**Background**
Crews who serve power lines, hill farms and building sites carry tools and materials to places without a road. An operator that runs and repairs its own fleet needs a heavy-lift quadcopter utility drone for this. It is a working machine in the middle price range: cost matters, but a lost day matters more. About 120 a year are needed.

**Goals**
- Carry 50 kg on a rope sling, for 15 minutes of loaded hover.
- Let a 12 mm rope swing 30° from vertical in any direction without touching the craft. Withstand twice the load at 45° fore or aft.
- Be ready to fly ten minutes after leaving the van, with two people and no tools.
- Let a field mechanic change a complete drive with hand tools and without soldering.
- Show the pilot the view ahead and straight down.

**Constraints**
- Take-off mass: 120 kg at most.
- Take off from a pad 3.3 m square.
- In the van, with its blades on, it may take 1.3 × 1.3 m of floor and 1.0 m of height.
- With the batteries out, two people carry it, at 25 kg each.
- Withstand a 3 g landing without payload.
- Work outdoors in showers and dust.
- Use the fleet's smart battery: 18 cells, 68.4 V, 30 Ah, 13.7 kg, 267 × 123 × 313 mm. It has guide grooves in its narrow ends and a downward plug under an overhang on one long side. The number of batteries is open.
- The maker is a small drone builder with its own machining and sheet-metal work. It can pay for a few small moulds but no large ones, and has two assemblers.

**Design reasoning**

**Rotor size and energy**

Hover power sets everything else. I budget 57.9 kg for the craft with batteries, so 107.9 kg at take-off. My running sum of pieces and cables comes nearer 65 kg, so I size the drives for 115 kg, or 282 N a rotor.

The widest useful rotor wins, because ideal hover power falls as diameter grows. I take 1422 mm blades on a 2150 mm diagonal. Neighbouring axes are then 1520 apart, the discs clear each other by 98, and the craft spans 2.94 m. Rotors of 1016 would need about 1.4 times the power. Rotors of 1600 would just fit the pad, but their longer arms would use the whole 1.30 m of van floor.

I estimate loaded hover at 14.5 kW. Fifteen minutes take 3.6 kWh, and two batteries hold 2 × 68.4 V × 30 Ah = 4.1 kWh. One battery holds too little. A third would bring take-off to at least 107.9 + 13.7 = 121.6 kg, over the limit.

**Drives without gears**

With 12% lost in controller and motor, each shaft takes 3.2 kW, which is 16.9 N m at 1800 rpm. The motor gives 19 N m continuously and 38 at peak. A geared motor could be smaller, but its gearbox would be one more wearing part to repair. I use a direct outrunner with a stator 138 across and 28 high.

At 2450 rpm thrust rises to 282 × (2450/1800)² = 522 N, and torque to 31 N m. The lower bearing, a 6004, carries that lift with ease; the upper 6904 floats on a wave spring.

At that speed a 270 g blade, with its centre of mass taken at 0.3 m, pulls with 5.3 kN. Its 14 mm stainless journal sits in a 7075 plate above and below, so it works in double shear at about 28 MPa.

**Getting 2.9 m into a van**

Arms that come off would mean loose parts and a power plug to mate at every job. Arms that fold in one plane would meet, since front and rear both want the space along the body. So each arm folds by 135° about a pin tilted 20°. Front arms rise as they fold back and rear arms drop as they fold forward, which leaves a front pod 390 higher than a rear one. Forked nylon holders with rubber pads catch the tubes.

Full thrust bends the joint with 522 N × 0.70 m = 365 N m. A hook latch would loosen as it wears. Instead, each hinge half carries half a cone, and a sleeve on an M60 × 3 thread wedges the two together, taking up wear as it tightens. A springy catch stops the sleeve turning back. Hinge halves and sleeve are 7075, turned and milled.

The arm is a standard 50 × 46 carbon tube. Where it leaves the hinge it sees 522 N × 0.604 m = 315 N m, or about 90 MPa. Bonded aluminium liners keep its ends from crushing.

**A frame that resists twist**

Yaw control loads alternate rotors up and down and so twists the frame. Open channels are poor at this. A closed 60 × 24 section with 2 and 2.5 mm walls has a torsion constant of about 85,000 mm⁴; a channel with the same walls has about 400. Two side beams and three cross beams are sawn from 6061 extrusions, with solid lands where screws go. Laser-cut 4 mm gussets join the side beams and the two end cross beams to milled arm roots, and spring pins set the places. The cargo plate ties the middle cross beam to the side beams.

**Batteries through the frame, sling between them**

Batteries on top would raise the centre of mass. Both slide down through the frame instead, with a 121 mm slot between them. Acetal guides 50 and 32 wide fit different grooves, so a reversed battery stops at once. A sprung bolt keeps each one down.

The sling belongs under the middle, in that slot. An eye 30 below the cargo plate would let the rope touch the batteries at atan(54.5/140) = 21°, short of the 30° asked. A long fixed post would stay in the way below the frame. So the eye sits on an arm that stows sideways in a clip and hangs under load. It then holds the rope 15 below the batteries' feet. Sideways the arm follows the rope, which meets a skid at 33°.

Twice the load at 45° gives 693 N × 0.164 m = 114 N m at the pin. The arm is 24 thick there, with 16 left beside the bushes' bore, so it bends with 114,000 / (16 × 24² / 6) = 74 MPa.

**Legs and covers**

Bent 25 × 1.5 tubes, joined by 25 × 2.5 skids and cross braces, hold the batteries 305 above the ground. Foam sleeves at the bends touch down first.

Two vacuum-formed ASA canopies cover the electronics. At 120 a year, large injection moulds are out of reach. The pod guards and shrouds are small and needed 480 times, so they are moulded.

**Power and signals**

Loaded hover draws 14.5 kW / 68.4 V = 212 A. Leads of 25 mm² run from the battery sockets to a board in the tail, and 16 mm² pairs run from there through each hinge and tube. They lie in loose coils, which pay out as the arm folds. Acetal bell mouths keep them from between the hinge halves.

At full thrust an arm draws 31 N m × 257 rad/s / 0.88 / 68.4 V = 132 A. The batteries' fuses must together pass four times that, 528 A, which is too much for 16 mm². So each arm's plus lead has a 160 A fuse of its own, bolted to the board in the tail. In a short the lead stands (115 × 16)² = 3.4 million A²s, some ten times what such a fuse lets through. Full batteries stand at 78 V, too close under the rating of 80 V controllers, so I use dearer 100 V ones.

The flight computer sits in the nose, away from the heavy leads, with its own 12 V supply. Batteries, motor windings and magnets, controllers, bearings, blades, camera and antennas are bought.

**Assembly and field repair**

The frame is pinned and screwed together from below on a flat jig and stood on its legs; then its top gussets and the battery sockets go on. Arms, trays and wiring follow, then canopies, blades and batteries.

To change a drive, the mechanic takes out three guard screws, the plug's screw, the locating screw and two clamp screws. The pod then slides off. All pods share one plug layout.

**Check against the brief**

- **Payload, 50 kg:** to be tested for motor heat. By calculation, in still air at sea level, it takes about 90% of continuous torque at 115 kg, and 93% at 120 kg.
- **Hover, 15 minutes:** to be tested. It should use 88% of the charge, which leaves about two minutes to land; at 120 kg, with a parachute, it would use 94%, which leaves about one.
- **Take-off mass:** to be weighed. It is 107.9 kg budgeted and about 115 kg on the running sum, but the changes below may use up the rest.
- **Pad:** met, at 2.94 m of 3.3 m.
- **Van:** met, at about 1.09 × 1.06 × 0.86 m with blades on, within 1.3 × 1.3 × 1.0 m.
- **Carrying:** met, at 30.5 kg without batteries, or about 38 kg on the running sum and at most 43 kg with the changes below, against 50 kg for two people.
- **Sling angle:** met, at 33° against 30°, in the worst direction, which is sideways.
- **Double load at 45°:** to be tested, mainly for the cargo plate. The 10 mm pin passes the same 114 N m to the fork, and its bending has to be worked out first.
- **Ready in ten minutes:** to be tested. Each sleeve takes twelve turns and binds unless someone lifts the pod.
- **Drive change:** met, with seven screws and no soldering.
- **View:** met. The camera tilts from 15° up to straight down.
- **3 g landing:** to be tested. On the running sum, a stone under the middle of one skid could just bend a 1.5 wall for good. So the skids have a 2.5 wall: its section modulus is 906 mm³ against 614, for 0.2 kg more.
- **Showers and dust:** to be tested. Foam closes the bays and the pod sockets face down, but the motors are open, with varnished windings and sealed bearings.
- **Fleet battery:** two of them fit by size. The grooves' widths and the slot for the sprung bolt are my assumptions, to be measured on a fleet battery. Its current limit must also be checked against 528 / 2 = 264 A at full thrust.
- **Price:** not costed. Parts and hours have to be added up before release.
- **120 a year with two assemblers:** not shown. The hours that one craft takes must be counted.

The hinge is the thinnest margin. At 550 N m, 1.5 times full thrust, I estimate 480 MPa in the knuckle's fillet against a yield of 503. So the 3 mm fillet needs a closer sum, with fatigue in it, and then a proof test; if either fails, the fillet or the knuckle must grow. The frame may still twist by some 6 mm at the rotors under hard yaw, and whether the yaw control stays steady with that is still to be worked out. There is no surge clamp, so the batteries must absorb what the rotors return. That need is missed: a clamp on the board in the tail has to be sized, from what four rotors return when they slow at once. And with four rotors, the loss of one is the loss of the craft. It needs an ejected parachute, and that need is missed too: its size, its seat and its way out past the rotors have to be worked out. The skids' 2.5 wall and the arm fuses take 0.3 of the 120 − 115 = 5 kg left, so parachute and clamp may weigh 4.7 kg. Near the ground a parachute opens too late, so people must stay clear. That hazard stays open: the operator has to be asked how its crews can hook on and take off loads without standing under the craft.

The model that follows doesn't yet have the parachute or the surge clamp. Please hold its release until both are in.

design.py (build123d, millimetres) builds the pieces and their assembly, and ends with product, the parts list, where each made piece names the folder of its shop programs. Its other words: bodies: what moves as one, the first standing still; joins: how the copies of a body hold; joints: a tree, each at 0 in the pose drawn; stops: copies that meet at the end of a range; springs: their two ends; cables: drawn only; order: each copy with the way it comes from, and how far; show: about six seconds of the product at work; bends: pressed aside as the other moves; limbs: a latch, tab or flap that bends as part of its piece; carries: the load of its use; yearly: how many are made in a year; spec: the ratings, loads, sizes and flows of such a product; drives: what moves each axis; tools: tool points with their payload; balances: it walks, flies, swims or balances. Part 1 of 5:

FILE: design.py
"""Heavy-lift transport quadcopter: 2150 mm wheelbase, two 18-cell packs, 50 kg payload. The nose points to +y."""

import functools
import math
from typing import NamedTuple

from build123d import *


# Layout
WHEELBASE = 2150
ARM_Z = 517  # the arms and the frame's middle, above the floor
CORNERS = ("front right", "front left", "rear left", "rear right")
SIGNS = ((1, 1), (-1, 1), (-1, -1), (1, -1))
SPINS = (1, -1, 1, -1)  # 1: anticlockwise from above
PITCH = {3: 0.5, 4: 0.7, 5: 0.8, 6: 1, 8: 1.25}
CLEAR = {3: 3.4, 4: 4.5, 5: 5.5, 6: 6.6, 8: 8.5}
LEAD_IN = 0.5
CUTTER_R, BIG_CUTTER_R = 5.5, 9.5  # inside corners

# Frame
FRAME_H, FRAME_HALF_W = 60, 194
BEAM_T, BEAM_L = 24, 320
BEAM_WALL, BEAM_SKIN, BEAM_FLANGE, BEAM_VOID_R, BEAM_BOSS = 2, 2.5, 9, 1.5, (9, 8)  # closed sections, since yaw twists the frame; a side beam's boss takes the guides' screws
SIDE_LANDS, CROSS_LANDS = ((1, 18), (1, 18)), ((1, 23), (6, 18))  # where the lower and the upper flange are solid for screws, in from the outer face
BEAM_SCREWS = (105, 135)
CROSS_L, CROSS_Y, CROSS_SCREWS = 250, 222, (85, 115)
GUSSET_T = 4
GUSSET_OUTLINE = ((194, 82), (194, 147), (245, 196), (196, 245), (185, 234), (62, 234), (62, 210), (131, 210), (141, 200), (141, 150), (170, 82))
BLOCK_R, BLOCK_L, BLOCK_W = 312, 50, 70  # the arm root's shoulder, from the craft's centre
BLOCK_SCREWS = [(x, y) for x in (-10, -40) for y in (-27, 27)]
DOWEL_D, DOWEL_L, DOWEL_WALL = 6, 14, 1.2  # slotted spring pins, which grip a drilled hole and give 0.1 to its place
BEAM_DOWEL, CROSS_DOWEL, BLOCK_DOWELS = 93, 73, ((-25, -27), (-25, 27))  # with the screws they take the arm's moment in shear
BLOCK_ROOM, BLOCK_ROOM_L, BLOCK_ROOM_R, STUB_BORE = ((42, 50), (65, 30)), 36, 7.2, 40  # a cross, which leaves a column in each corner for the screws
STUB_D, STUB_L, STUB_PLAY, STUB_SCREW_X, STUB_SCREW_ANGLES = 50, 45, 0.12, 23, (45, 135, 225, 315)  # the play is the epoxy's gap
ANTENNA_X = -25
BAY_Y = -20  # the middle between the packs
CARGO_W, CARGO_T, CARGO_SCREW_Y = 116, 8, 40
CARGO_WAIST = ((80, 28), (172, CARGO_W / 2))  # x and half the width; a swinging load twists the plate
CARGO_DROP, CARGO_KNUCKLE_R, CARGO_KNUCKLE_PLAY = 25, 14, 0.5  # the cargo arm's pin under the plate; it has the pin and bushes of a folding joint
CARGO_FORK_L, CARGO_FORK_GAP, CARGO_FORK_SCREWS, CARGO_DOWEL_PROUD, CARGO_DOWEL_PLAY = 40, 26.6, (12, 19), 4, 0.3
CARGO_ARM_L, CARGO_HEAD_D, CARGO_CONE, CARGO_FLATS_END = 125, 32, (22, 30), 32  # hanging, it holds the eye below the packs
CLIP_X, CLIP_W, CLIP_T, CLIP_MOUTH, CLIP_LIP, CLIP_NIP = 100, 15, 0.8, 21, (15, 39), 0.3  # it keeps the cargo arm stowed; its lip ends that far out and down
EYE_BOLT_L, EYE_HUB_D, EYE_HUB_H, EYE_RING = 18, 26, 16, (26, 17, 4)  # the swivel eye; its ring's height, radius and wire's radius
DECK_W, DECK_MIDDLE, DECK_SPINE, DECK_WING = 112, (122, 92), 28, 111  # it carries the sockets in its middle, and a latch on each wing

# Packs, their sockets, guides and latches
PACK_L, PACK_W, PACK_H, PACK_Z, PACK_PITCH = 267, 123, 313, 305, 244
PACK_HEAD, PACK_FOOT, PACK_RIBS, PACK_RIB_PITCH = 24, 4, 14, 17
PACK_CAP, PACK_LIP, PACK_NOSE_RIB_PITCH = 30, (130, 10, 7), 11  # the lid's end caps, the lip between the steps in its outer edge, and the ribs round the overhang
PACK_NOSE_W, PACK_NOSE_L, PACK_GROOVE, PACK_BEVEL, PACK_HANDLE = 104, 52, 6, (20, 11), (196, 30, 5)
SOCKET_L, SOCKET_W, SOCKET_H, SOCKET_Y, SOCKET_SCREW_X = 84, 42, 38, 24, 51
CONTACT_X, CONTACT, CONTACT_WALL, COLLAR_D, CONTACT_STEM_D = 21, (22, 4, 30), 2, 18, 11
CONTACT_SUNK, CONTACT_FLOAT, FUNNEL, DATA_TONGUE = 10, 1, 3, (4, 14, 12)  # the forks lie out of a finger's reach, and follow the blades
GUIDE_W, KEY_GUIDE_W = 50, 32  # each bay has one of each, so that a pack goes in one way only
GUIDE_T, GUIDE_STEM, GUIDE_PLAY, GUIDE_SCREW_Y, GUIDE_GRIP = 10, 16, 0.25, 8, 20
GUIDE_SPAN, GUIDE_TAPER = (-38, 42), (7, 3, 12)  # its ends, from the frame's middle; its lead-in along and across the craft
LATCH_X, LATCH_BOLT, LATCH_REACH, LATCH_TRAVEL, LATCH_PLAY = 90, (40, 14, 10), 7, 8, 0.3  # a sprung bolt, which the pack pushes back on its way in
LATCH_CASE, LATCH_CASE_X, LATCH_SCREW_AT, LATCH_POST_X, LATCH_POST = (42, 36, 14), -26.5, (-16, 13), -13.5, (6, 20)  # x runs from the pack's face
LATCH_SPRING_D, LATCH_WIRE, LATCH_SPRING_L, LATCH_SPRING_FREE, LATCH_SPRING_SEAT = 6, 0.6, 20, 26, 9  # 4 N shut, 10 N open

# Folding joint; x runs out along the arm from the pin, y toward the pin
HINGE_R, HINGE_ROLL, PIN_Y, FOLD = 375, 20, 44, 135
PIN_D, PIN_L, KNUCKLE_R, KNUCKLE_W, FORK_GAP, FORK_W, FORK_FLOOR = 10, 50, 11, 24, 26.2, 49.8, 31.5
KNUCKLE_FILLET = 3  # where the knuckle leaves its web
BUSH_D, BUSH_L, BUSH_FLANGE, BUSH_WALL = 12, 9, 18, 1
PARKED = (0, 0, -10, 10)  # each rotor's angle for the fold: the rear blades then pass the front hinges
ROOT_D, LUG_BACK, LUG_DISC, BUTT_GAP, WEB_W, WEB_Y = 62, -17, 118, 3, 32, 31
CONE_D, CONE_END_D, CONE_END = 66, 62, 48  # the lock cone, half on each leaf
THREAD_D, THREAD_PITCH, THREAD_START, SOCKET_END = 60, 3, 54, 96  # M60 x 3
SLEEVE_D, SLEEVE_AF, SLEEVE_START, SLEEVE_END, SLEEVE_NOSE_D, SLEEVE_NOSE_L = 76, 73, 14, 79, 67, 11
SLEEVE_TURNS, SLEEVE_THREAD = 12, 54
SLEEVE_COLLAR_D, SLEEVE_COLLAR_END, SLEEVE_NECK_D, SLEEVE_NECK_END = 79, 22, 72.5, 28  # the collar is a ratchet wheel
RATCHET_TEETH, RATCHET_DEPTH, RATCHET_GULLET_R, RATCHET_RAMP = 30, 3.1, 1.6, 28  # a tooth is 0.1 of the sleeve's travel
CATCH_W, CATCH_T, CATCH_SEAT, CATCH_FOOT_H, CATCH_FOOT, CATCH_SCREWS = 15, 1.4, 30, 11.5, (-62, -36), (-57, -41)
PAWL_W, PAWL_X, PAWL_DEPTH, PAWL_PLAY = 2.5, (16, 20), 1.9, 0.1  # the catch's tooth
CATCH_RAMP, CATCH_KNEE, CATCH_END, CATCH_LIFT, CATCH_FILLET = 30, 27, 34, 3, 2.2  # a thumb lifts it by 3 degrees with 8 N
GUIDE_RING_BORE, GUIDE_RING_FLANGE, GUIDE_RING_L, GUIDE_RING_R = 26, (46, 3), 7, 7
TUBE_D, TUBE_BORE, TUBE_PLAY, TUBE_START, TUBE_SCREW_X = 50, 46, 0.1, 6, 25  # standard 50 x 46 carbon tube
CABLE_BORE, KNUCKLE_BORE, LINER_BOSS_L, LINER_BOSS_BORE = 43, 47, 10, 37  # the ways through fixed half and liner, and through the moving half
LOCATING_HOLE, TUBE_PLUG_D, TUBE_PLUG_X = 4.1, 5, 145  # the plug stands on top, that far from the outer end
STRAP_W, STRAP_D, STRAP_X = 20, 55, -174  # wound on the tube beside the pod; it ties the folded blades to the arm

# Arm holders; u runs out from the foot, v up from the frame's middle
HOLDER_Y, HOLDER_T, FOOT_W, FOOT_T, FOOT_SCREWS, HOLDER_SCREW_V = 135, 16, 46, 5, (15, 25.5), 16
FORK_AT, FORK_R, FORK_RISE, FORK_WRAP, PAD_T, PAD_W = (127, 118.5), 32, 14, 230, 6, 12
HOLDER_OUTLINE = ((0, -30), (13, -30), (106, 78), (147, 78), (147, 110), (134, 120), (134, 160), (100, 160), (12, 30), (0, 30))
HOLDER_POCKETS = (((26, -6), (59, 33), (26, 40)), ((28, 43), (60, 37), (54, 81)), ((63, 37), (94, 72), (57, 82)), ((57, 86), (93, 76), (87, 130)))  # a lattice of ribs
HOLDER_POCKET_DEPTH = 6

# Pod; x runs out along the arm from the rotor's axis, z up from the tube's axis
CLAMP_X, CLAMP_L, CLAMP_D, CLAMP_TOP, CLAMP_POST_W = -98, 68, 56, 29, 10
CLAMP_RING_L, CLAMP_EAR, CLAMP_EAR_H, CLAMP_PINCH_Y, CLAMP_SCREW_Y, CLAMP_FOOT_W, SLIT = 15, 40, 8, 35, 27, 12, 1.5  # two slit rings on a trough
PLATE_T, PLATE_R, PLATE_END, PLATE_RECESS, PLATE_HOLE, PLATE_NOSE_W = 8, 36, -150, 1, 30, 16
PLATE_FLANK = ((-25, 52), (-80, 52), (-95, 48), (-105, 35), (-128, 35), (-135, 48), (PLATE_END, 48), (PLATE_END, 34), (-138, 30))  # x and half the width
PLATE_WINDOWS = ((-51.5, 21, 30), (-112.5, 41, 40))  # x, length, width: the socket's, and one under the controller
BRIDGE_X, BRIDGE, BRIDGE_SCREW_Y, BRIDGE_NIP = -74.5, (10, 88, 10), 39, 0.2  # it clamps the leads to the plate, under the rotor's rim
POD_LEAD_YS, PHASE_LEAD_YS = (-8, 1, 9), (-20, 20, 26.5)  # plus, minus and signal, alike in every plug and pod; the phases
PLUG_X, PLUG_Z, PLUG, PLUG_NOSE = PLATE_WINDOWS[0][0], 16, (20, 29, 16), 10  # where the halves meet, under the motor plate; the plug's size
ARM_SOCKET_H, ARM_SOCKET_EAR, ARM_SOCKET_SCREWS = 30, (10, 3), (15.5, 9)
CUSHION_X, CUSHION_T = -94, 8
ESC_X, ESC_L, ESC_W, ESC_H, ESC_SCREWS, ESC_EAR_H = -115, 70, 96, 41, (27, 41), 24
GUARD_WALL, GUARD_R, GUARD_FLOOR, GUARD_RIM, GUARD_TOP = 2, 5, -43.5, 27, 47
GUARD_PLANS = {GUARD_FLOOR: (77, -138, 52), GUARD_RIM: (84, -150, 57), GUARD_TOP: (75, -146, 52)}  # z: radius, inner end, half width there
GUARD_KEEL = ((27, GUARD_FLOOR), (33, -34), (90, -13))
GUARD_ARCH, GUARD_ARCH_H, GUARD_ARCH_RAMP, GUARD_ARCH_R = (-112, -40), 4, 6, 3.5  # the keel rises between its inner foot and its skid
GUARD_SCREWS, GUARD_POST_X, GUARD_VENT, GUARD_DRAINS = (0, 25), 38, (-35, 17), (0, -124)
SHROUD_END, SHROUD_CHEEK, SHROUD_CHEEK_H, SHROUD_CHEEK_LEAN, SHROUD_LAND = -134, -84, 8, 0.6, 1  # a cheek stands on each side of the controller
SHROUD_LIP, SHROUD_LIP_H = (2.4, 3.6), 2.5  # the lip's faces, in from the rim's outline
POST_AF = 12

# Motor
STACK_Z, STACK_H, STATOR_D, STATOR_BORE, STATOR_YOKE, WINDING_D, SLOTS = 53, 28, 138, 104, 112, 132, 36  # 22.7 kPa of shear in the air gap give 19 N m
RING_D, RING_BORE, RING_Z, RING_TOP, MAGNET_BORE, POLES = 148, 144, 49, 89, 139, 42
BEARING, LOWER_BEARING, INNER_RING_DS = (20, 37, 9), (20, 42, 12), (25.5, 27)  # 6904 and 6004, C3
UPPER_JOURNAL_D, LOWER_JOURNAL_D, SEAT_PLAY = 20.01, 19.99, 0.02  # k6 and g6, in G6 seats: only the upper inner ring is pressed
BEARING_TOP, BEARING_LIP, BEARING_LIFT = 84, (30, 2), 0.1  # the lip's bore and thickness; the lower bearing's gap over the motor plate
WAVE_SPRING, WAVE_SPRING_H = (36.6, 31, 0.4), 1.7  # 3.8 high when free; as fitted it gives 60 N
CARRIER_FOOT_D, CARRIER_FOOT_AF, CARRIER_WEB_Z, CARRIER_HUB_D, CARRIER_WALL, CARRIER_FLOOR, CARRIER_SPOKE_W, CARRIER_SCREW_R = 64, 50, 49, 43, 2, 54, 12, 26.5
SHOULDER_D, RELIEF_R, RELIEF_DEPTH, FLANGE_D, FLANGE_AF, FLANGE_Z, PILOT_D = 25, 1, 0.3, 48, 38, 88, 14  # the relief is DIN 509 E
SPACER_D, RETAINER_T = 24, 4
BELL_WEB_Z, BELL_TOP, BELL_EDGE_Z, BELL_RIM_Z, BELL_BORE, BELL_SEAT_D, BELL_CONE_D = 94, 98, 96, 82.5, 136, 60, 100
BELL_VENTS, BELL_VENT_W, BELL_VENT_R, BELL_SCREWS, BELL_SCREW_Z = 16, 11, 62, 8, 85.5

# Propeller
PROP_D, PIVOT_X, BLADE_Z, BLADE_T, BLADE_ROOT_R, BLADE_NECK = 1422, 45, 118, 12, 20, 34
HUB_W, HUB_SCREW_R, HUB_CAP_T, HUB_RIB, WASHER_T, WASHER_D = 42, 18, 8, 3, 1, 38
JOURNAL_D, JOURNAL_SEAT, BLADE_END_PLAY = 14, 3, 0.3  # seated in the yoke and in the cap
DISC_SPRING, DISC_RECESS = (31.5, 16.3, 0.8), (32, 1)  # 1.85 high when free; pressed to 1.3 it gives 600 N, and the blade 3 N m of friction
BLADE_ROWS = (  # radius, leading edge y and z, trailing edge y and z, thickness
    (66, 16, 0, -16, 0, 11), (80, 18, 1, -21, -3, 12), (100, 22, 3, -40, -12, 12), (128, 25, 6, -58, -22, 11), (175, 26, 7, -62, -25, 10),
    (240, 27, 7, -59, -22, 9), (320, 27, 6, -54, -18, 8), (410, 26, 4, -47, -14, 7), (500, 25, 1, -39, -12, 6), (590, 22, -4, -32, -14, 5),
    (650, 17, -10, -28, -17, 4), (690, 9, -17, -27, -22, 3), (PROP_D / 2, -2, -23, -28, -26, 2))

# Landing gear
TRACK, LEG_D, LEG_WALL, SKID_WALL, LEG_SPLAY, LEG_RAKE = 606, 25, 1.5, 2.5, 16, 28  # a stone may bear on the middle of a skid
LEG_START, BEND_START, BEND_R = 275, 321, 70
FOOT_D, FOOT_RUN, FOOT_RISE = 44, 13, 26
COUPLING_D, COUPLING_L, SPIGOT_L, SPIGOT_BORE, SPIGOT_PLAY, SPIGOT_SCREW = 32, 22, 35, 14, 0.1, 15
LEG_SOCKET_D = 25.4 * 7 / 8  # the tubes' ends are reamed to 7/8 inch
MOUNT_D, MOUNT_L, MOUNT_SCREW_X = 36, 22, 10
BRACE_D, BRACE_WALL, BRACE_Z = 16, 1, {1: 306, -1: 280}
BRACE_RING_D, BRACE_RING_H, BRACE_PIVOT, BRACE_LUG_T, BRACE_PINCH = 31, 14, 28, 6, 21.5
EYE_D, EYE_TIP, EYE_NECK, EYE_SEAT, EYE_L = 20, 7, 11, 15, 36

# Canopies and equipment bays
TRAY_Z, TRAY_T, TRAY_BEND_R, TRAY_START, CHEEK_END, CHEEK_TOP = 504, 2, 2, 235, 335, 554.5
CHEEK_LAP, TAIL_LAP_START, TRAY_LEDGE, TRAY_RELIEF = 5, 258, 0.5, 2  # the cheeks reach up inside the canopy's step, and the floor out under its rim
GASKET_W, GASKET_T, GASKET_NIP, CORNER_SEAL = 10, 3, 1, 15  # closed-cell foam, which the rim squeezes by a third
RAIL_X, RAIL_W, RAIL_H, RAIL_L, RAIL_SCREWS = 100, 12, 15, 130, (28, 117)
CANOPY_HALF_W, CANOPY_WALL, CANOPY_DRAFT, CANOPY_R = 181, 1.5, 3, 7
CANOPY_STEP = (288, 555)  # y and z
STRIP, STRIP_AT, STRIP_PITCH = (18, 44, 2), (298, 531), 14  # the dark strip with three screws on each side of a canopy; y and z
NOSE_BACK, NOSE_FRONT, NOSE_CORNER, RIDGE_FRONT = 178, 401, (134, 348), 406
NOSE_PLAN, RIDGE_PLAN = ((CANOPY_HALF_W, NOSE_BACK + 3), (CANOPY_HALF_W, NOSE_CORNER[1]), (NOSE_CORNER[0], NOSE_FRONT)), ((78, NOSE_BACK), (62, RIDGE_FRONT))
NOSE_FACETS = (  # three points each, on the right half
    ((66, 180, 623), (177, 180, 583), (66, 310, 623)),
    ((66, 305, 623), (130, 398, 557), (66, 398, 564)),
    ((80, 300, 618), (177, 305, 583), (140, 385, 559)))
SCOOP_FLOOR, SCOOP_R, SCOOP_LEAN, SCOOP_BLEND = ((118, 300, 603), (122, NOSE_FRONT, 544)), 75, 11, 4  # a hollow runs down each side of the nose, and leaves a shoulder beside the ridge
RIDGE_BLEND = 3
RIDGE_FACETS = (
    ((0, 180, 652), (42, 180, 652), (0, 312, 652)),
    ((40, 180, 652), (58, 180, 639), (40, 312, 652)),
    ((58, 180, 639), (69, 180, 612), (56, 312, 639)),
    ((0, 312, 652), (40, 312, 652), (0, 403, 595)),
    ((40, 312, 652), (58, 312, 639), (40, 403, 595)))
NOSE_ARCH, ARCH_R = ((60, 540), (60, 612), (50, 634), (36, 644)), 6  # x and z, on the right half
BULKHEAD_Y, BULKHEAD_T, BULKHEAD_PLAY, RIB_X, RIB_SIZE = 200, 3, 0.15, 33, (9, 90)  # the sunk wall under the arch is a piece of its own
TAIL_START, TAIL_END, TAIL_CORNER_R, TAIL_TOP, TAIL_SLOPE, TAIL_CREASE_R = 238, 395, 45, 596, (325, 583), 30
INSERT_HALF_W, INSERT_Y, INSERT_T = (70, 54), (250, 292), 3
CLASP_W, CLASP_H, CLASP_FOOT, CLASP_R, CLASP_SCREW, CLASP_PLAY = 80, 80, 36, 16, (25, 24), 2.7
CLASP_PAD, CLASP_PAD_Z = (50, 30, 4), 45  # foam, squeezed by 30%
STANDOFF_H, GROMMET_HOLE = 12, 12
GRIP_T, GRIP_X, WALL_NIP = 8, 122, 0.5  # grips and walls close each bay on the tray's edge, and the canopy presses into the foam
GRIP_LEADS, GRIP_THIN_LEADS = ((143, 512.5), (143, 521.5)), (131, 542)  # x and z of the rear arm's pair, and of a thin pair
WALL_LEADS_X, WALL_LEADS_Z = 148, {"whip": 508, "supply": 511.5, "pack": 515.5, "rear": 519.5, "front": 523.5, "satellite": 527}  # in the nose's wall
FLOOR_LANE, PACK_LANE, TOP_LANE = 493, 531.5, 541.5  # the leads' heights between the packs and a side beam
FLOOR_LEADS, PACK_LEADS, TOP_LEADS = (147, 155, 162), (143, 154), (146, 155)  # their x
COMB_Y, COMB_W, COMB_H, COMB_MOUTH = 20, 32, 63, 6
PACK_LEAD_D, ARM_LEAD_D, PHASE_LEAD_D, SIGNAL_D, THIN_LEAD_D, THIN_LEAD_PITCH, COAX_D = 10, 8, 6, 3.5, 2.2, 2.4, 2
PDB_Y, PDB_SIZE, PDB_T, PDB_HOLES = 314, (196, 124), 2, [(x, y) for x in (-58, 58) for y in (-55, 0, 55)]
TERMINAL_X, TERMINAL_YS = 82, (-49, -30, -11, 11, 30, 49)  # plus: rear arm, pack, front arm; then minus
STUD_AF, STUD_BASE, STUD_L = 13, 4, 12
FUSE_X, FUSE_YS, FUSE_PITCH, FUSE_BODY = 43, (-42, -14), 42, (24, 16, 12)  # the arm fuses lie beside the plus terminals, each across two studs
HUB_BOARD_Y, HUB_BOARD_SIZE, HUB_BOARD_T = 273, (130, 56), 1.6
HUB_BOARD_HOLES = [(x, y) for x in (-60, 60) for y in (-23, 23)]
UNIT_PAD = (14, 46, 4)
COMPUTER_AT, RADIO_AT, CONVERTER_AT, OWN_CONVERTER_AT = (0, 349), (-112, 300), (112, 300), (-64, 357)
CAMERA_POST_Y, CAMERA_AXIS, CAMERA_SCREW_X, CAMERA_HEAD, LAMP_X, WINDOW_D = 322, (354, 435), 13, (96, 38, 22), 33, 20

UP = (Align.CENTER, Align.CENTER, Align.MIN)
DOWN = (Align.CENTER, Align.CENTER, Align.MAX)
PLUS_X, MINUS_X, PLUS_Y, MINUS_Y, PLUS_Z, MINUS_Z = (1, 0, 0), (-1, 0, 0), (0, 1, 0), (0, -1, 0), (0, 0, 1), (0, 0, -1)


def sin(degrees):
    return math.sin(math.radians(degrees))


def cos(degrees):
    return math.cos(math.radians(degrees))


def tan(degrees):
    return math.tan(math.radians(degrees))


# Sizes that follow
FRAME_TOP, FRAME_BOTTOM = ARM_Z + FRAME_H / 2, ARM_Z - FRAME_H / 2
BEAM_INSIDE = FRAME_HALF_W - BEAM_T
DECK_TOP, TRAY_TOP = FRAME_TOP + GUSSET_T, TRAY_Z + TRAY_T
RIM_Z = TRAY_TOP + GASKET_T - GASKET_NIP
PACK_YS = (BAY_Y + PACK_PITCH / 2, BAY_Y - PACK_PITCH / 2)
PACK_FACE = (PACK_PITCH - PACK_W) / 2
GUIDE_REACH = BEAM_INSIDE - PACK_L / 2 + PACK_GROOVE - GUIDE_PLAY
ROOT_START = BLOCK_R - HINGE_R
ROLLS = (180 - HINGE_ROLL, HINGE_ROLL, 180 + HINGE_ROLL, -HINGE_ROLL)  # the front arms rise as they fold back, the rear arms drop as they fold forward
TUBE_L = WHEELBASE / 2 + CLAMP_X + CLAMP_L / 2 - HINGE_R - TUBE_START
LINER_L = CLAMP_L
CLAMP_RING_X = (CLAMP_L - CLAMP_RING_L) / 2
PLATE_TOP = CLAMP_TOP + PLATE_T
CARRIER_Z = PLATE_TOP - PLATE_RECESS
CARRIER_SEAT_D, VENT_FLOOR, BRACE_BORE = CARRIER_FOOT_D + 0.1, RING_TOP + 1.5, LEG_D + 0.04
BEARING_Z, LOWER_BEARING_Z = BEARING_TOP - BEARING[2], CARRIER_Z + BEARING_LIFT
LOWER_BEARING_TOP, WAVE_SPRING_Z = LOWER_BEARING_Z + LOWER_BEARING[2], BEARING_Z - WAVE_SPRING_H
SPACER_L = BEARING_Z - LOWER_BEARING_TOP
YOKE_TOP, CAP_Z = BLADE_Z - BLADE_T / 2 - WASHER_T - BLADE_END_PLAY, BLADE_Z + BLADE_T / 2 + WASHER_T
SKID_Z = FOOT_D / 2
BEND_END = Vector(BEND_START + BEND_R * cos(LEG_RAKE), BEND_R * (1 + sin(LEG_RAKE)))  # in the leg's plane
LEG_WAY = Vector(-sin(LEG_RAKE), cos(LEG_RAKE))
LEG_LEAN = math.degrees(math.acos(cos(LEG_RAKE) * cos(LEG_SPLAY)))
MOUNT_CLOCK = math.degrees(math.atan2(tan(LEG_SPLAY), sin(LEG_RAKE)))
SKID_L = 2 * (LEG_START - COUPLING_L)
SPIGOT_D = LEG_SOCKET_D - SPIGOT_PLAY


def leg_run(z):
    """How far up the straight of a leg that height lies."""
    return ((z - SKID_Z) / cos(LEG_SPLAY) - BEND_END.Y) / cos(LEG_RAKE)


LEG_L = leg_run(FRAME_BOTTOM - GUSSET_T) - MOUNT_L
LEG_PLANES = [Plane((sx * TRACK / 2, 0, SKID_Z), (0, sy, 0), Vector(0, sy, 0).cross(Vector(-sx * sin(LEG_SPLAY), 0, cos(LEG_SPLAY)))) for sx, sy in SIGNS]
LEG_AXES = [plane.x_dir * LEG_WAY.X + plane.y_dir * LEG_WAY.Y for plane in LEG_PLANES]


def on_leg(k, run):
    return LEG_PLANES[k].from_local_coords(BEND_END + LEG_WAY * run)


def brace_plane(k):
    """A brace clamp's place: x toward the other leg, y to the outside of the craft's end, z along the leg."""
    sx, sy = SIGNS[k]
    across = Vector(0, LEG_AXES[k].Z * sy, -LEG_AXES[k].Y * sy).normalized()
    inward = (Vector(-sx, 0, 0) + LEG_AXES[k] * (sx * LEG_AXES[k].X)).normalized()
    return Plane(on_leg(k, leg_run(BRACE_Z[sy])), inward, inward.cross(across))


BRACE_PLANES = [brace_plane(k) for k in range(4)]
BRACE_PIVOTS = [plane.from_local_coords((BRACE_PIVOT, 0, 0)) for plane in BRACE_PLANES]
BRACE_L = {SIGNS[k][1]: round(2 * (BRACE_PIVOTS[k].X - EYE_SEAT), 1) for k in (0, 3)}
MOUNTS = [Plane(on_leg(k, LEG_L), Vector(PLUS_Z).cross(LEG_AXES[k]), LEG_AXES[k]).location for k in range(4)]


class Bore(NamedTuple):
    """A drilled hole. thread: how deep it is tapped; head: its counterbore's diameter and depth; sink: its countersink's diameter."""
    at: tuple
    along: tuple
    d: float
    depth: float
    through: bool = True
    thread: float = 0
    head: tuple = None
    sink: float = 0
    reamed: bool = False


def tapped(at, along, d, depth, through=False):
    return Bore(at, along, d, depth if through else depth + 3 * PITCH[d], through, depth)


def dowelled(at, along, through=True):
    return Bore(at, along, DOWEL_D, DOWEL_L - GUSSET_T + 0.5, through)


def radial(x, r, angle):
    """The place and the way of a hole that points at the x axis, from that angle past y."""
    return (x, r * cos(angle), r * sin(angle)), (0, -cos(angle), -sin(angle))


def ring_of(r, count, start=0):
    return [(r * cos(start + 360 * k / count), r * sin(start + 360 * k / count)) for k in range(count)]


def four(x, y):
    return [(sx * x, sy * y) for sx, sy in SIGNS]


def drills(bores):
    """The room that those holes take."""
    solids = []
    for b in bores:
        mouth = Plane(b.at, z_dir=b.along)
        if b.thread and not b.through:
            solids.append(Solid.make_cylinder((b.d - PITCH[b.d]) / 2, b.depth, mouth))
        solids.append(Solid.make_cylinder(b.d / 2, b.thread or b.depth, mouth))
        if not (b.through or b.thread or b.reamed):
            solids.append(Solid.make_cone(b.d / 2, 0, 0.3 * b.d, mouth.offset(b.depth)))
        if b.head:
            solids.append(Solid.make_cylinder(b.head[0] / 2, b.head[1], mouth))
        if b.sink:
            solids.append(Solid.make_cone(b.sink / 2, b.d / 2, (b.sink - b.d) / 2, mouth))
    return solids


def turned(profile, axis=Axis.Z):
    """A profile of (radius, place along the axis), revolved."""
    corners = [(r, 0, s) if axis == Axis.Z else (s, r, 0) for r, s in profile]
    return Solid.revolve(Face(Wire.make_polygon(corners)), 360, axis)


def tube_profile(d, bore, start, end, lead=0):
    outside = [(d / 2 - lead, start), (d / 2, start + lead), (d / 2, end - lead), (d / 2 - lead, end)] if lead else [(d / 2, start), (d / 2, end)]
    return [(bore / 2, start), *outside, (bore / 2, end)]


def corners_near(sketch, *points):
    return [sketch.vertices().sort_by_distance((*p, 0))[0] for p in points]


def both_sides(half):
    """An outline round the x axis, from its half above it."""
    return [*half, *((x, -y) for x, y in reversed(half))]


# ---------------------------------------------------------------- frame

def edge_taps(places):
    return [tapped((x, s * FRAME_H / 2, BEAM_T / 2), (0, -s, 0), 6, BEAM_FLANGE + 0.5, True) for x in places for s in (1, -1)]


def edge_dowels(place):
    return [dowelled((x, s * FRAME_H / 2, BEAM_T / 2), (0, -s, 0)) for x in (place, -place) for s in (1, -1)]


SIDE_BEAM_BORES = [
    *edge_dowels(BEAM_DOWEL),
    *edge_taps([s * y for y in BEAM_SCREWS for s in (1, -1)] + [BAY_Y + s * CARGO_SCREW_Y for s in (1, -1)]),
    *(tapped((s * HOLDER_Y + x, y, 0), PLUS_Z, 5, 13) for s in (1, -1) for x, y in four(*FOOT_SCREWS)),
    *(tapped((y + s * GUIDE_SCREW_Y, 0, BEAM_T), MINUS_Z, 5, BEAM_BOSS[1], True) for y in PACK_YS for s in (1, -1))]
CROSS_BEAM_BORES = [
    *edge_dowels(CROSS_DOWEL),
    *edge_taps([s * x for x in CROSS_SCREWS for s in (1, -1)]),
    *(Bore((s * RAIL_X, TRAY_Z - RAIL_H / 2 - ARM_Z, BEAM_T), MINUS_Z, CLEAR[6], BEAM_T) for s in (1, -1))]


def beam_section(lands, boss=False):
    """A beam's extrusion: x up the frame, y in from the outer face."""
    with BuildSketch() as section:
        with Locations((0, BEAM_T / 2)):
            RectangleRounded(FRAME_H, BEAM_T, 0.5)
            Rectangle(FRAME_H - 2 * BEAM_SKIN, BEAM_T - 2 * BEAM_WALL, mode=Mode.SUBTRACT)
        for s, (start, end) in zip((-1, 1), lands):
            with Locations((s * (FRAME_H - BEAM_FLANGE) / 2, (start + end) / 2)):
                Rectangle(BEAM_FLANGE, end - start)
        if boss:
            with Locations((0, BEAM_T)):
                Rectangle(*BEAM_BOSS, align=(Align.CENTER, Align.MAX))
        fillet(section.face().inner_wires()[0].vertices(), BEAM_VOID_R)
    return section.sketch


def side_beam_section():
    return beam_section(SIDE_LANDS, boss=True)


def cross_beam_section():
    return beam_section(CROSS_LANDS)


def hollow_beam(section, length, bores):
    with BuildPart() as beam:
        extrude(Plane.YZ * section, length / 2, PLUS_X, both=True)
        add(drills(bores), mode=Mode.SUBTRACT)
    return beam.part


def make_side_beam():
    return hollow_beam(side_beam_section(), BEAM_L, SIDE_BEAM_BORES)


def make_cross_beam():
    return hollow_beam(cross_beam_section(), CROSS_L, CROSS_BEAM_BORES)


def on_diagonal(x, y=0):
    return (BLOCK_R + x - y) * cos(45), (BLOCK_R + x + y) * sin(45)


GUSSET_SCREWS = [*((FRAME_HALF_W - BEAM_T / 2, y) for y in BEAM_SCREWS), *((x, CROSS_Y) for x in CROSS_SCREWS), *(on_diagonal(*p) for p in BLOCK_SCREWS)]
GUSSET_DOWELS = [(FRAME_HALF_W - BEAM_T / 2, BEAM_DOWEL), (CROSS_DOWEL, CROSS_Y), *(on_diagonal(*p) for p in BLOCK_DOWELS)]
GUSSET_BORES = [Bore((x, y, GUSSET_T / 2), MINUS_Z, DOWEL_D, GUSSET_T) for x, y in GUSSET_DOWELS]
MOUNT_SCREWS = [tuple((MOUNTS[0] * Pos(s * MOUNT_SCREW_X, 0, MOUNT_L)).position)[:2] for s in (1, -1)]


def gusset_blank(holes):
    with BuildPart() as plate:
        with BuildSketch() as outline:
            Polygon(*GUSSET_OUTLINE, align=None)
            fillet(outline.vertices(), 3)
            with Locations(*holes, on_diagonal(ANTENNA_X)):
                Circle(CLEAR[6] / 2, mode=Mode.SUBTRACT)
        extrude(amount=GUSSET_T / 2, both=True)
    return plate.part


def gusset(holes):
    with BuildPart() as plate:
        add(gusset_blank(holes))
        add(drills(GUSSET_BORES), mode=Mode.SUBTRACT)
    return plate.part


def make_top_gusset():
    return gusset(GUSSET_SCREWS)


def make_leg_gusset():
    return gusset(GUSSET_SCREWS + MOUNT_SCREWS)


ARM_ROOT_BORES = [
    *(tapped((x, y, s * FRAME_H / 2), (0, 0, -s), 6, *((17, True) if x < BLOCK_ROOM_L - BLOCK_L else (14,))) for x, y in BLOCK_SCREWS for s in (1, -1)),
    *(tapped((ANTENNA_X, 0, s * FRAME_H / 2), (0, 0, -s), 6, 8, True) for s in (1, -1)),
    *(dowelled((x, y, s * FRAME_H / 2), (0, 0, -s), False) for x, y in BLOCK_DOWELS for s in (1, -1)),
    # one set of four for each way that the hinge is rolled
    *(tapped(*radial(STUB_SCREW_X, STUB_D / 2, angle + s * HINGE_ROLL), 5, 8, True) for angle in STUB_SCREW_ANGLES for s in (1, -1))]


def block_room():
    with BuildSketch() as room:
        for size in BLOCK_ROOM:
            Rectangle(*size)
        fillet([corner for size in BLOCK_ROOM for corner in corners_near(room, *four(size[0] / 2, size[1] / 2))], BLOCK_ROOM_R)
        fillet(corners_near(room, *four(BLOCK_ROOM[0][0] / 2, BLOCK_ROOM[1][1] / 2)), 1)
    return room.sketch


def make_arm_root():
    """The fixed hinge half is bonded on its stub, bare metal to bare metal, with a toughened epoxy. The bond takes the arm's moment; the screws set the hinge's roll."""
    with BuildPart() as block:
        with BuildSketch(Plane.YZ):
            RectangleRounded(BLOCK_W, FRAME_H, 2)
        extrude(amount=-BLOCK_L)
        with BuildSketch(Plane.YZ):
            Circle((STUB_D - STUB_PLAY) / 2)
        extrude(amount=STUB_L)
        chamfer(block.faces().sort_by(Axis.X)[-1].edges(), LEAD_IN)
        with Locations(Plane((-BLOCK_L, 0, 0), z_dir=MINUS_X)):
            Hole(STUB_BORE / 2, BLOCK_L + STUB_L)
        extrude(Plane.YZ.offset(-BLOCK_L) * block_room(), BLOCK_ROOM_L, PLUS_X, mode=Mode.SUBTRACT)
        add(drills(ARM_ROOT_BORES), mode=Mode.SUBTRACT)
    return block.part


CENTRE_SCREWS = [(s * x, 0) for x in CROSS_SCREWS for s in (1, -1)]
CARGO_SCREWS = CENTRE_SCREWS + four(FRAME_HALF_W - BEAM_T / 2, CARGO_SCREW_Y)

CARGO_DOWELS = [(0, s * CARGO_FORK_SCREWS[1]) for s in (1, -1)]
CARGO_PLATE_BORES = [
    *(Bore((x, y, 0), PLUS_Z, CLEAR[6], CARGO_T) for x, y in CARGO_SCREWS + four(*CARGO_FORK_SCREWS)),
    *(Bore((x, y, 0), PLUS_Z, DOWEL_D + CARGO_DOWEL_PLAY, CARGO_T) for x, y in CARGO_DOWELS),
    tapped((CLIP_X, 0, 0), PLUS_Z, 4, CARGO_T, True)]


def cargo_plate_blank():
    with BuildPart() as plate:
        with BuildSketch() as outline:
            end = [*CARGO_WAIST, (FRAME_HALF_W, CARGO_W / 2)]
            Polygon(*both_sides([*reversed(end), *((-x, y) for x, y in end)]), align=None)
            fillet(outline.vertices(), 6)
        extrude(amount=CARGO_T)
    return plate.part


def make_cargo_plate():
    with BuildPart() as plate:
        add(cargo_plate_blank())
        add(drills(CARGO_PLATE_BORES), mode=Mode.SUBTRACT)
    return plate.part


# Cargo fork and arm: x runs along the stowed arm, y up, z along the pin
CARGO_FORK_FLOOR = CARGO_KNUCKLE_R + CARGO_KNUCKLE_PLAY
CARGO_SWING = 180 + math.degrees(math.atan2(CARGO_KNUCKLE_PLAY, CARGO_FORK_L / 2))
CARGO_FORK_BORES = [
    Bore((0, 0, FORK_W / 2), MINUS_Z, PIN_D, FORK_W, reamed=True),
    *(tapped((x, CARGO_DROP, z), MINUS_Y, 6, 13) for x, z in four(*CARGO_FORK_SCREWS)),
    *(Bore((x, CARGO_DROP, z), MINUS_Y, DOWEL_D, DOWEL_L - CARGO_DOWEL_PROUD, through=False) for x, z in CARGO_DOWELS)]


def make_cargo_fork():
    """Hangs under the cargo plate, on screws that run down into its cheeks."""
    with BuildPart() as fork:
        with BuildSketch() as side:
            with Locations((0, CARGO_DROP)):
                Rectangle(CARGO_FORK_L, CARGO_DROP + CARGO_KNUCKLE_R, align=(Align.CENTER, Align.MAX))
            fillet(side.vertices().group_by(Axis.Y)[0], CARGO_KNUCKLE_R)
        extrude(amount=FORK_W / 2, both=True)
        with Locations((0, CARGO_FORK_FLOOR, 0)):
            Box(CARGO_FORK_L, 2 * CARGO_DROP, CARGO_FORK_GAP, align=(Align.CENTER, Align.MAX, Align.CENTER), mode=Mode.SUBTRACT)
        add(drills(CARGO_FORK_BORES), mode=Mode.SUBTRACT)
    return fork.part


CARGO_ARM_PROFILE = [
    (0, -CARGO_HEAD_D / 2), (CARGO_HEAD_D / 2, -CARGO_HEAD_D / 2), (CARGO_HEAD_D / 2, CARGO_CONE[0]), (EYE_HUB_D / 2, CARGO_CONE[1]),
    (EYE_HUB_D / 2, CARGO_ARM_L - LEAD_IN), (EYE_HUB_D / 2 - LEAD_IN, CARGO_ARM_L), (0, CARGO_ARM_L)]
CARGO_ARM_BORES = [Bore((0, 0, KNUCKLE_W / 2), MINUS_Z, BUSH_D, KNUCKLE_W, reamed=True), tapped((CARGO_ARM_L, 0, 0), MINUS_X, 8, EYE_BOLT_L + 1)]


def cargo_arm_side():
    with BuildSketch() as side:
        Circle(CARGO_KNUCKLE_R)
        Rectangle(CARGO_ARM_L, 2 * CARGO_KNUCKLE_R, align=(Align.MIN, Align.CENTER))
    return side.sketch


def make_cargo_arm():
    """Lies in its clip under the frame until a hand or the load pulls it down. It then holds the eye below the packs: stiff fore and aft, and free to follow the load along the slot between them."""
    with BuildPart() as arm:
        add(turned(CARGO_ARM_PROFILE, Axis.X))
        extrude(cargo_arm_side(), CARGO_HEAD_D, both=True, mode=Mode.INTERSECT)
        with Locations(*((CARGO_FLATS_END, 0, s * (KNUCKLE_W + CARGO_HEAD_D) / 2) for s in (1, -1))):
            Box(CARGO_ARM_L, CARGO_HEAD_D, CARGO_HEAD_D, align=(Align.MAX, Align.CENTER, Align.CENTER), mode=Mode.SUBTRACT)
        add(drills(CARGO_ARM_BORES), mode=Mode.SUBTRACT)
    return arm.part


SOCKET_DECK_BORES = [
    *(tapped((x, y, GUSSET_T), MINUS_Z, 4, GUSSET_T, True) for x, y in four(SOCKET_SCREW_X, SOCKET_Y)),
    *(tapped((s * LATCH_X + t * LATCH_SCREW_AT[1], s * (PACK_FACE + LATCH_SCREW_AT[0]), GUSSET_T), MINUS_Z, 4, GUSSET_T, True) for s, t in SIGNS)]


def socket_deck_blank():
    with BuildPart() as deck:
        with BuildSketch() as outline:
            Rectangle(CROSS_L, DECK_SPINE)
            Rectangle(*DECK_MIDDLE)
            with PolarLocations(0, 2), Locations((DECK_WING, 0)):
                Rectangle(DECK_WING - DECK_MIDDLE[0] / 2, DECK_W / 2, align=(Align.MAX, Align.MIN))
            fillet(outline.vertices(), 4)
            with Locations(*CENTRE_SCREWS):
                Circle(CLEAR[6] / 2, mode=Mode.SUBTRACT)
            with Locations(*four(CONTACT_X, SOCKET_Y)):
                Circle(COLLAR_D / 2 + 0.5, mode=Mode.SUBTRACT)
            with GridLocations(0, 2 * SOCKET_Y, 1, 2):
                Circle(SIGNAL_D, mode=Mode.SUBTRACT)  # the packs' data leads
        extrude(amount=GUSSET_T)
    return deck.part


def make_socket_deck():
    with BuildPart() as deck:
        add(socket_deck_blank())
        add(drills(SOCKET_DECK_BORES), mode=Mode.SUBTRACT)
    return deck.part


GUIDE_BORES = [Bore((GUIDE_REACH, 0, s * GUIDE_SCREW_Y), MINUS_X, CLEAR[5], GUIDE_REACH, head=(9.5, GUIDE_REACH - GUIDE_GRIP)) for s in (1, -1)]

def guide_tee():
    """A guide, seen along the craft: x out from the side beam, y up."""
    back, (low, high), (_, across, rise) = GUIDE_REACH - GUIDE_T, GUIDE_SPAN, GUIDE_TAPER
    with BuildSketch() as tee:
        Rectangle(back, GUIDE_STEM, align=(Align.MIN, Align.CENTER))
        Polygon((back, low), (GUIDE_REACH - 1, low), (GUIDE_REACH, low + 1), (GUIDE_REACH, high - rise), (GUIDE_REACH - across, high), (back, high), align=None)
        fillet(corners_near(tee, (back, GUIDE_STEM / 2), (back, -GUIDE_STEM / 2)), BIG_CUTTER_R)
    return tee.sketch


def guide_face(width):
    """A guide, seen from the pack: x up, y along the craft."""
    (low, high), (along, _, rise) = GUIDE_SPAN, GUIDE_TAPER
    half = [(low, width / 2), (high - rise, width / 2), (high, width / 2 - along)]
    with BuildSketch() as face:
        Polygon(*((x, -y) for x, y in half), *reversed(half), align=None)
    return face.sketch


def pack_guide(width):
    """A tee on the side beam: its face runs in the pack's groove and carries it, and the cables pass over its stem."""
    with BuildPart() as guide:
        extrude(guide_tee(), width / 2, both=True)
        extrude(Plane.YZ * guide_face(width), GUIDE_REACH, PLUS_X, mode=Mode.INTERSECT)
        add(drills(GUIDE_BORES), mode=Mode.SUBTRACT)
    return guide.part


def make_pack_guide():
    return pack_guide(GUIDE_W)


def make_key_guide():
    return pack_guide(KEY_GUIDE_W)


LATCH_TAIL, LATCH_RAMP = LATCH_REACH - LATCH_BOLT[0], LATCH_REACH + 1
LATCH_WALL = LATCH_TAIL + LATCH_SPRING_SEAT - LATCH_SPRING_L
LATCH_BORES = [
    tapped((LATCH_POST_X, 0, LATCH_BOLT[2]), MINUS_Z, 5, LATCH_BOLT[2], True),
    Bore((LATCH_TAIL, 0, LATCH_BOLT[2] / 2), PLUS_X, LATCH_SPRING_D + 0.5, LATCH_SPRING_SEAT, through=False)]


def make_pack_latch():
    """The bolt: the pack's edge runs down its ramp, and it springs into the pack's slot."""
    with BuildPart() as latch:
        with Locations((LATCH_REACH, 0, 0)):
            Box(*LATCH_BOLT, align=(Align.MAX, Align.CENTER, Align.MIN))
        chamfer(latch.edges().filter_by(Axis.Y).group_by(Axis.Z)[-1].sort_by(Axis.X)[-1], LATCH_RAMP)
        add(drills(LATCH_BORES), mode=Mode.SUBTRACT)
    return latch.part


LATCH_CASE_BORES = [Bore((LATCH_SCREW_AT[0], s * LATCH_SCREW_AT[1], LATCH_CASE[2]), MINUS_Z, CLEAR[4], LATCH_CASE[2]) for s in (1, -1)]
LATCH_WAY_H = LATCH_BOLT[2] + LATCH_PLAY / 2


def make_latch_case():
    """Guides the bolt on the deck; the ends of its slot stop the thumb post."""
    with BuildPart() as case:
        with BuildSketch():
            with Locations((LATCH_CASE_X, 0)):
                RectangleRounded(*LATCH_CASE[:2], 4)
            with Locations((LATCH_POST_X - LATCH_TRAVEL / 2, 0)):
                RectangleRounded(LATCH_TRAVEL + LATCH_POST[0], LATCH_POST[0] + 1, 2.2, mode=Mode.SUBTRACT)
        extrude(amount=LATCH_CASE[2])
        with BuildSketch():
            with Locations((LATCH_WALL, 0)):
                RectangleRounded(2 * LATCH_CASE[0], LATCH_BOLT[1] + LATCH_PLAY, 3.1, align=(Align.MIN, Align.CENTER))
        extrude(amount=LATCH_WAY_H, mode=Mode.SUBTRACT)
        add(drills(LATCH_CASE_BORES), mode=Mode.SUBTRACT)
    return case.part


def tongue(size):
    """A blade that hangs from z = 0, with a chamfered tip."""
    with BuildPart() as blade:
        Box(*size, align=DOWN)
        chamfer(blade.faces().sort_by(Axis.Z)[0].edges(), 1.2)
    return blade.part


def make_pack():
    """The smart pack: 267 x 123 x 313, with its plug under the head's overhang, toward -y."""
    neck, seat = PACK_H - PACK_HEAD, DECK_TOP + SOCKET_H + 1 - PACK_Z
    with BuildPart() as pack:
        with BuildSketch(Plane.XY.offset(PACK_FOOT)):
            RectangleRounded(PACK_L, PACK_W, 6)
        extrude(amount=PACK_H - PACK_FOOT)
        chamfer(pack.faces().sort_by(Axis.Z)[-1].edges(), 4)
        for s in (1, -1):  # the lid slopes to its ends
            split(bisect_by=Plane((s * PACK_L / 2, 0, PACK_H - PACK_BEVEL[1]), z_dir=(s * PACK_BEVEL[1], 0, PACK_BEVEL[0])), keep=Keep.BOTTOM)
        with BuildSketch(Plane.XY.offset(seat)):
            with Locations((0, -PACK_W / 2 - PACK_NOSE_L / 2 + 5)):
                RectangleRounded(PACK_NOSE_W, PACK_NOSE_L + 10, 9)
        extrude(amount=PACK_H - 6 - seat)
        with Locations(*((x, y, 0) for x, y in four(PACK_L / 2 - 30, PACK_W / 2 - 21))):
            Cylinder(10, PACK_FOOT, align=UP)
        for x, size in ((CONTACT_X, CONTACT), (0, DATA_TONGUE), (-CONTACT_X, CONTACT)):
            with Locations((x, SOCKET_Y - PACK_PITCH / 2, seat)):
                add(tongue(size))
        with Locations((0, -PACK_W / 2 - PACK_NOSE_L + 16, PACK_H - 6)):
            Cylinder(9, 3, align=UP)  # power button
        with BuildSketch(Plane.XY.offset(PACK_FOOT + 12)):  # cooling grooves
            with GridLocations(PACK_RIB_PITCH, PACK_W, PACK_RIBS, 2):
                Rectangle(5, 5)
        extrude(amount=neck - PACK_FOOT - 18, mode=Mode.SUBTRACT)
        with BuildSketch():  # guide grooves
            for s, width in ((-1, GUIDE_W), (1, KEY_GUIDE_W)):
                with Locations((s * PACK_L / 2, 0)):
                    Rectangle(2 * PACK_GROOVE, width + 2 * GUIDE_PLAY)
        extrude(amount=ARM_Z + GUIDE_SPAN[1] - PACK_Z, mode=Mode.SUBTRACT)
        with BuildSketch(Plane.XY.offset(neck + 5)):  # the lid's seam, which runs round the overhang too
            Rectangle(2 * PACK_L, 2 * PACK_L)
            RectangleRounded(PACK_L - 3, PACK_W - 3, 5, mode=Mode.SUBTRACT)
            with Locations((0, -PACK_W / 2 - PACK_NOSE_L / 2 + 5)):
                RectangleRounded(PACK_NOSE_W - 3, PACK_NOSE_L + 7, 7.5, mode=Mode.SUBTRACT)
        extrude(amount=2, mode=Mode.SUBTRACT)
        with BuildSketch(Plane.XY.offset(seat)):  # ribs round the overhang
            with Locations((0, -PACK_W / 2 - PACK_NOSE_L)):
                with GridLocations(PACK_NOSE_RIB_PITCH, 0, 8, 1):
                    Rectangle(4, 3)
            with Locations((0, -PACK_W / 2 - PACK_NOSE_L / 2 + 4)):
                with GridLocations(PACK_NOSE_W, PACK_NOSE_RIB_PITCH, 2, 4):
                    Rectangle(3, 4)
        extrude(amount=neck + 4 - seat, mode=Mode.SUBTRACT)
        with Locations((0, -PACK_W / 2 - PACK_NOSE_L + 32, PACK_H - 6)):
            with GridLocations(8, 0, 4, 1):
                Box(5, 3, 1, align=DOWN, mode=Mode.SUBTRACT)  # the charge lamps
        with Locations((0, 0, PACK_H)):
            with GridLocations(PACK_L - 2 * PACK_CAP, 0, 2, 1):
                Box(1.5, PACK_W, 1.5, align=DOWN, mode=Mode.SUBTRACT)  # the end caps' seams
        with Locations((0, 0, PACK_H - PACK_BEVEL[1] - 1.5)):
            with GridLocations(PACK_L, 0, 2, 1):
                Box(3, PACK_W, 2, align=DOWN, mode=Mode.SUBTRACT)  # a second line across each end
        with Locations((0, PACK_W / 2, PACK_H)):
            step = (PACK_L - PACK_LIP[0]) / 2 - PACK_CAP
            with GridLocations(PACK_LIP[0] + step, 0, 2, 1):
                Box(step, 2 * PACK_LIP[1], PACK_LIP[2], align=DOWN, mode=Mode.SUBTRACT)
        with Locations((0, -8, PACK_H)):  # the strap handle lies flush, and pulls up out of its well
            Box(PACK_HANDLE[0] - 20, PACK_HANDLE[1] + 10, 14, align=DOWN, mode=Mode.SUBTRACT)
            Box(*PACK_HANDLE, align=DOWN)
        with Locations(*((x, y, PACK_H) for x, y in four(PACK_L / 2 - 11, PACK_W / 2 - 11))):
            Hole(3.5, PACK_BEVEL[1])  # the lid's screws
        with Locations((LATCH_X, -PACK_W / 2, DECK_TOP - PACK_Z - LATCH_PLAY)):
            Box(LATCH_BOLT[1] + 6, 2 * LATCH_REACH + 4, LATCH_BOLT[2] + 2, align=UP, mode=Mode.SUBTRACT)  # the latch's slot
    return pack.part


def contact_blank(play=0):
    with BuildPart() as contact:
        with Locations((0, 0, SOCKET_H - CONTACT_SUNK)):
            Box(CONTACT[0] + 2 + 2 * play, CONTACT[1] + 2 * (CONTACT_WALL + play), CONTACT[2] - CONTACT_SUNK + 5, align=DOWN)
        with Locations((0, 0, -GUSSET_T - 1)):
            Cylinder(CONTACT_STEM_D / 2 + play, SOCKET_H - CONTACT[2] + 1, align=UP)
    return contact.part


def make_socket_contact():
    """A fork for the pack's blade, on a stem with a solder cup for the lead."""
    with BuildPart() as contact:
        add(contact_blank())
        with Locations((0, 0, SOCKET_H)):
            Box(CONTACT[0] + 2, CONTACT[1], CONTACT[2] + 1, align=DOWN, mode=Mode.SUBTRACT)
        chamfer(contact.edges().filter_by(Axis.X).group_by(Axis.Z)[-1].filter_by(lambda e: abs(e.center().Y) < CONTACT[1] / 2 + 0.1), CONTACT_FLOAT)
        with Locations((0, 0, -GUSSET_T - 1)):
            Cylinder(4, 8, align=UP, mode=Mode.SUBTRACT)
    return contact.part


def make_pack_socket():
    """Each mouth is a funnel, and the room round each fork drains through its collar."""
    with BuildPart() as socket:
        with BuildSketch():
            RectangleRounded(SOCKET_L, SOCKET_W, 6)
        extrude(amount=SOCKET_H)
        chamfer(socket.faces().sort_by(Axis.Z)[-1].edges(), 1.5)
        with BuildSketch():
            SlotCenterToCenter(2 * SOCKET_SCREW_X, 16)
            with GridLocations(2 * SOCKET_SCREW_X, 0, 2, 1):
                Circle(CLEAR[4] / 2, mode=Mode.SUBTRACT)
        extrude(amount=4)
        with GridLocations(2 * CONTACT_X, 0, 2, 1):
            Cylinder(COLLAR_D / 2, GUSSET_T + 1, align=DOWN)
            add(contact_blank(CONTACT_FLOAT), mode=Mode.SUBTRACT)
        for x, (length, width, _) in ((CONTACT_X, CONTACT), (0, DATA_TONGUE), (-CONTACT_X, CONTACT)):
            with Locations((x, 0, SOCKET_H)):
                Box(length + 2 * CONTACT_FLOAT, width + 2 * CONTACT_FLOAT, DATA_TONGUE[2], align=DOWN, mode=Mode.SUBTRACT)
        chamfer([e for wire in socket.faces().sort_by(Axis.Z)[-1].inner_wires() for e in wire.edges()], FUNNEL - CONTACT_FLOAT)
    return socket.part


# ---------------------------------------------------------------- folding joint and arm

def cone_r(x):
    return CONE_D / 2 - (CONE_D - CONE_END_D) / 2 * (x - KNUCKLE_R) / (CONE_END - KNUCKLE_R)


FIXED_LEAF_PROFILE = [
    (STUB_D / 2 + LEAD_IN, ROOT_START), (ROOT_D / 2 - 1, ROOT_START), (ROOT_D / 2, ROOT_START + 1), (ROOT_D / 2, LUG_BACK), (LUG_DISC / 2, LUG_BACK),
    (LUG_DISC / 2, KNUCKLE_R), (CONE_D / 2, KNUCKLE_R), (cone_r(CONE_END - LEAD_IN), CONE_END - LEAD_IN), (CONE_END_D / 2 - LEAD_IN, CONE_END),
    (TUBE_D / 2 + 0.2, CONE_END), (TUBE_D / 2 + 0.2, -BUTT_GAP - 2), (CABLE_BORE / 2, -BUTT_GAP - 2), (CABLE_BORE / 2, LUG_BACK), (STUB_D / 2, LUG_BACK), (STUB_D / 2, ROOT_START + LEAD_IN)]
FIXED_LEAF_BORES = [
    Bore((0, PIN_Y, FORK_W / 2), MINUS_Z, PIN_D, FORK_W, reamed=True),
    *(Bore(*radial(ROOT_START + STUB_SCREW_X, ROOT_D / 2, angle), CLEAR[5], 8, sink=12.6) for angle in STUB_SCREW_ANGLES)]
CATCH_SEAT_BORES = [tapped(*radial(x, CATCH_SEAT, 180), 4, 5.5, True) for x in CATCH_SCREWS]
CATCH_SEAT_END = CATCH_FOOT[1] + 2


def lug_section(width):
    """A hinge half along the arm: the cone's circle, and a lug toward the pin."""
    with BuildSketch() as section:
        Circle(CONE_D / 2)
        Rectangle(LUG_DISC, width, align=(Align.MIN, Align.CENTER))
        fillet(section.vertices().filter_by(lambda v: 0 < v.X < CONE_D / 2), BIG_CUTTER_R)
    return section.sketch


def fixed_leaf_side():
    """The fixed half, seen along the pin."""
    with BuildSketch() as side:
        Polygon((ROOT_START - 1, -CONE_D), (CONE_END + 1, -CONE_D), (CONE_END + 1, 0), (-BUTT_GAP, 0), (-BUTT_GAP, PIN_Y + KNUCKLE_R), (ROOT_START - 1, PIN_Y + KNUCKLE_R), align=None)
        with Locations((-BUTT_GAP, PIN_Y)):
            Rectangle(BUTT_GAP, KNUCKLE_R, align=(Align.MIN, Align.MIN))
        with Locations((0, PIN_Y)):
            Circle(KNUCKLE_R)
        fillet(corners_near(side, (-BUTT_GAP, 0), (-BUTT_GAP, PIN_Y - KNUCKLE_R)), CUTTER_R)
    return side.sketch


def make_fixed_leaf():
    """The hinge half on the arm root: a socket, a fork, and a half shell that reaches under the lock sleeve."""
    with BuildPart() as leaf:
        add(turned(FIXED_LEAF_PROFILE, Axis.X))
        extrude(Plane.YZ * lug_section(FORK_W), LUG_DISC, PLUS_X, both=True, mode=Mode.INTERSECT)
        extrude(fixed_leaf_side(), CONE_D, both=True, mode=Mode.INTERSECT)
        with Locations((0, FORK_FLOOR, 0)):
            Box(LUG_DISC, LUG_DISC, FORK_GAP, align=(Align.CENTER, Align.MIN, Align.CENTER), mode=Mode.SUBTRACT)
        with Locations((CATCH_SEAT_END, -CATCH_SEAT, 0)):
            Box(ROOT_D, ROOT_D, ROOT_D, align=(Align.MAX, Align.MAX, Align.CENTER), mode=Mode.SUBTRACT)
        add(drills(FIXED_LEAF_BORES + CATCH_SEAT_BORES), mode=Mode.SUBTRACT)
    return leaf.part


MOVING_LEAF_PROFILE = [
    (KNUCKLE_BORE / 2, -KNUCKLE_R), (LUG_DISC / 2, -KNUCKLE_R), (LUG_DISC / 2, KNUCKLE_R), (CONE_D / 2, KNUCKLE_R), (CONE_END_D / 2, CONE_END), (THREAD_D / 2, CONE_END),
    (THREAD_D / 2, SOCKET_END - 2), (THREAD_D / 2 - 2, SOCKET_END), ((TUBE_D + TUBE_PLAY) / 2 + LEAD_IN, SOCKET_END), ((TUBE_D + TUBE_PLAY) / 2, SOCKET_END - LEAD_IN),
    ((TUBE_D + TUBE_PLAY) / 2, TUBE_START), (KNUCKLE_BORE / 2, TUBE_START)]
MOVING_LEAF_BORES = [Bore((0, PIN_Y, KNUCKLE_W / 2), MINUS_Z, BUSH_D, KNUCKLE_W, reamed=True), Bore(*radial(TUBE_SCREW_X, 33, 0), CLEAR[4], 9, sink=13)]
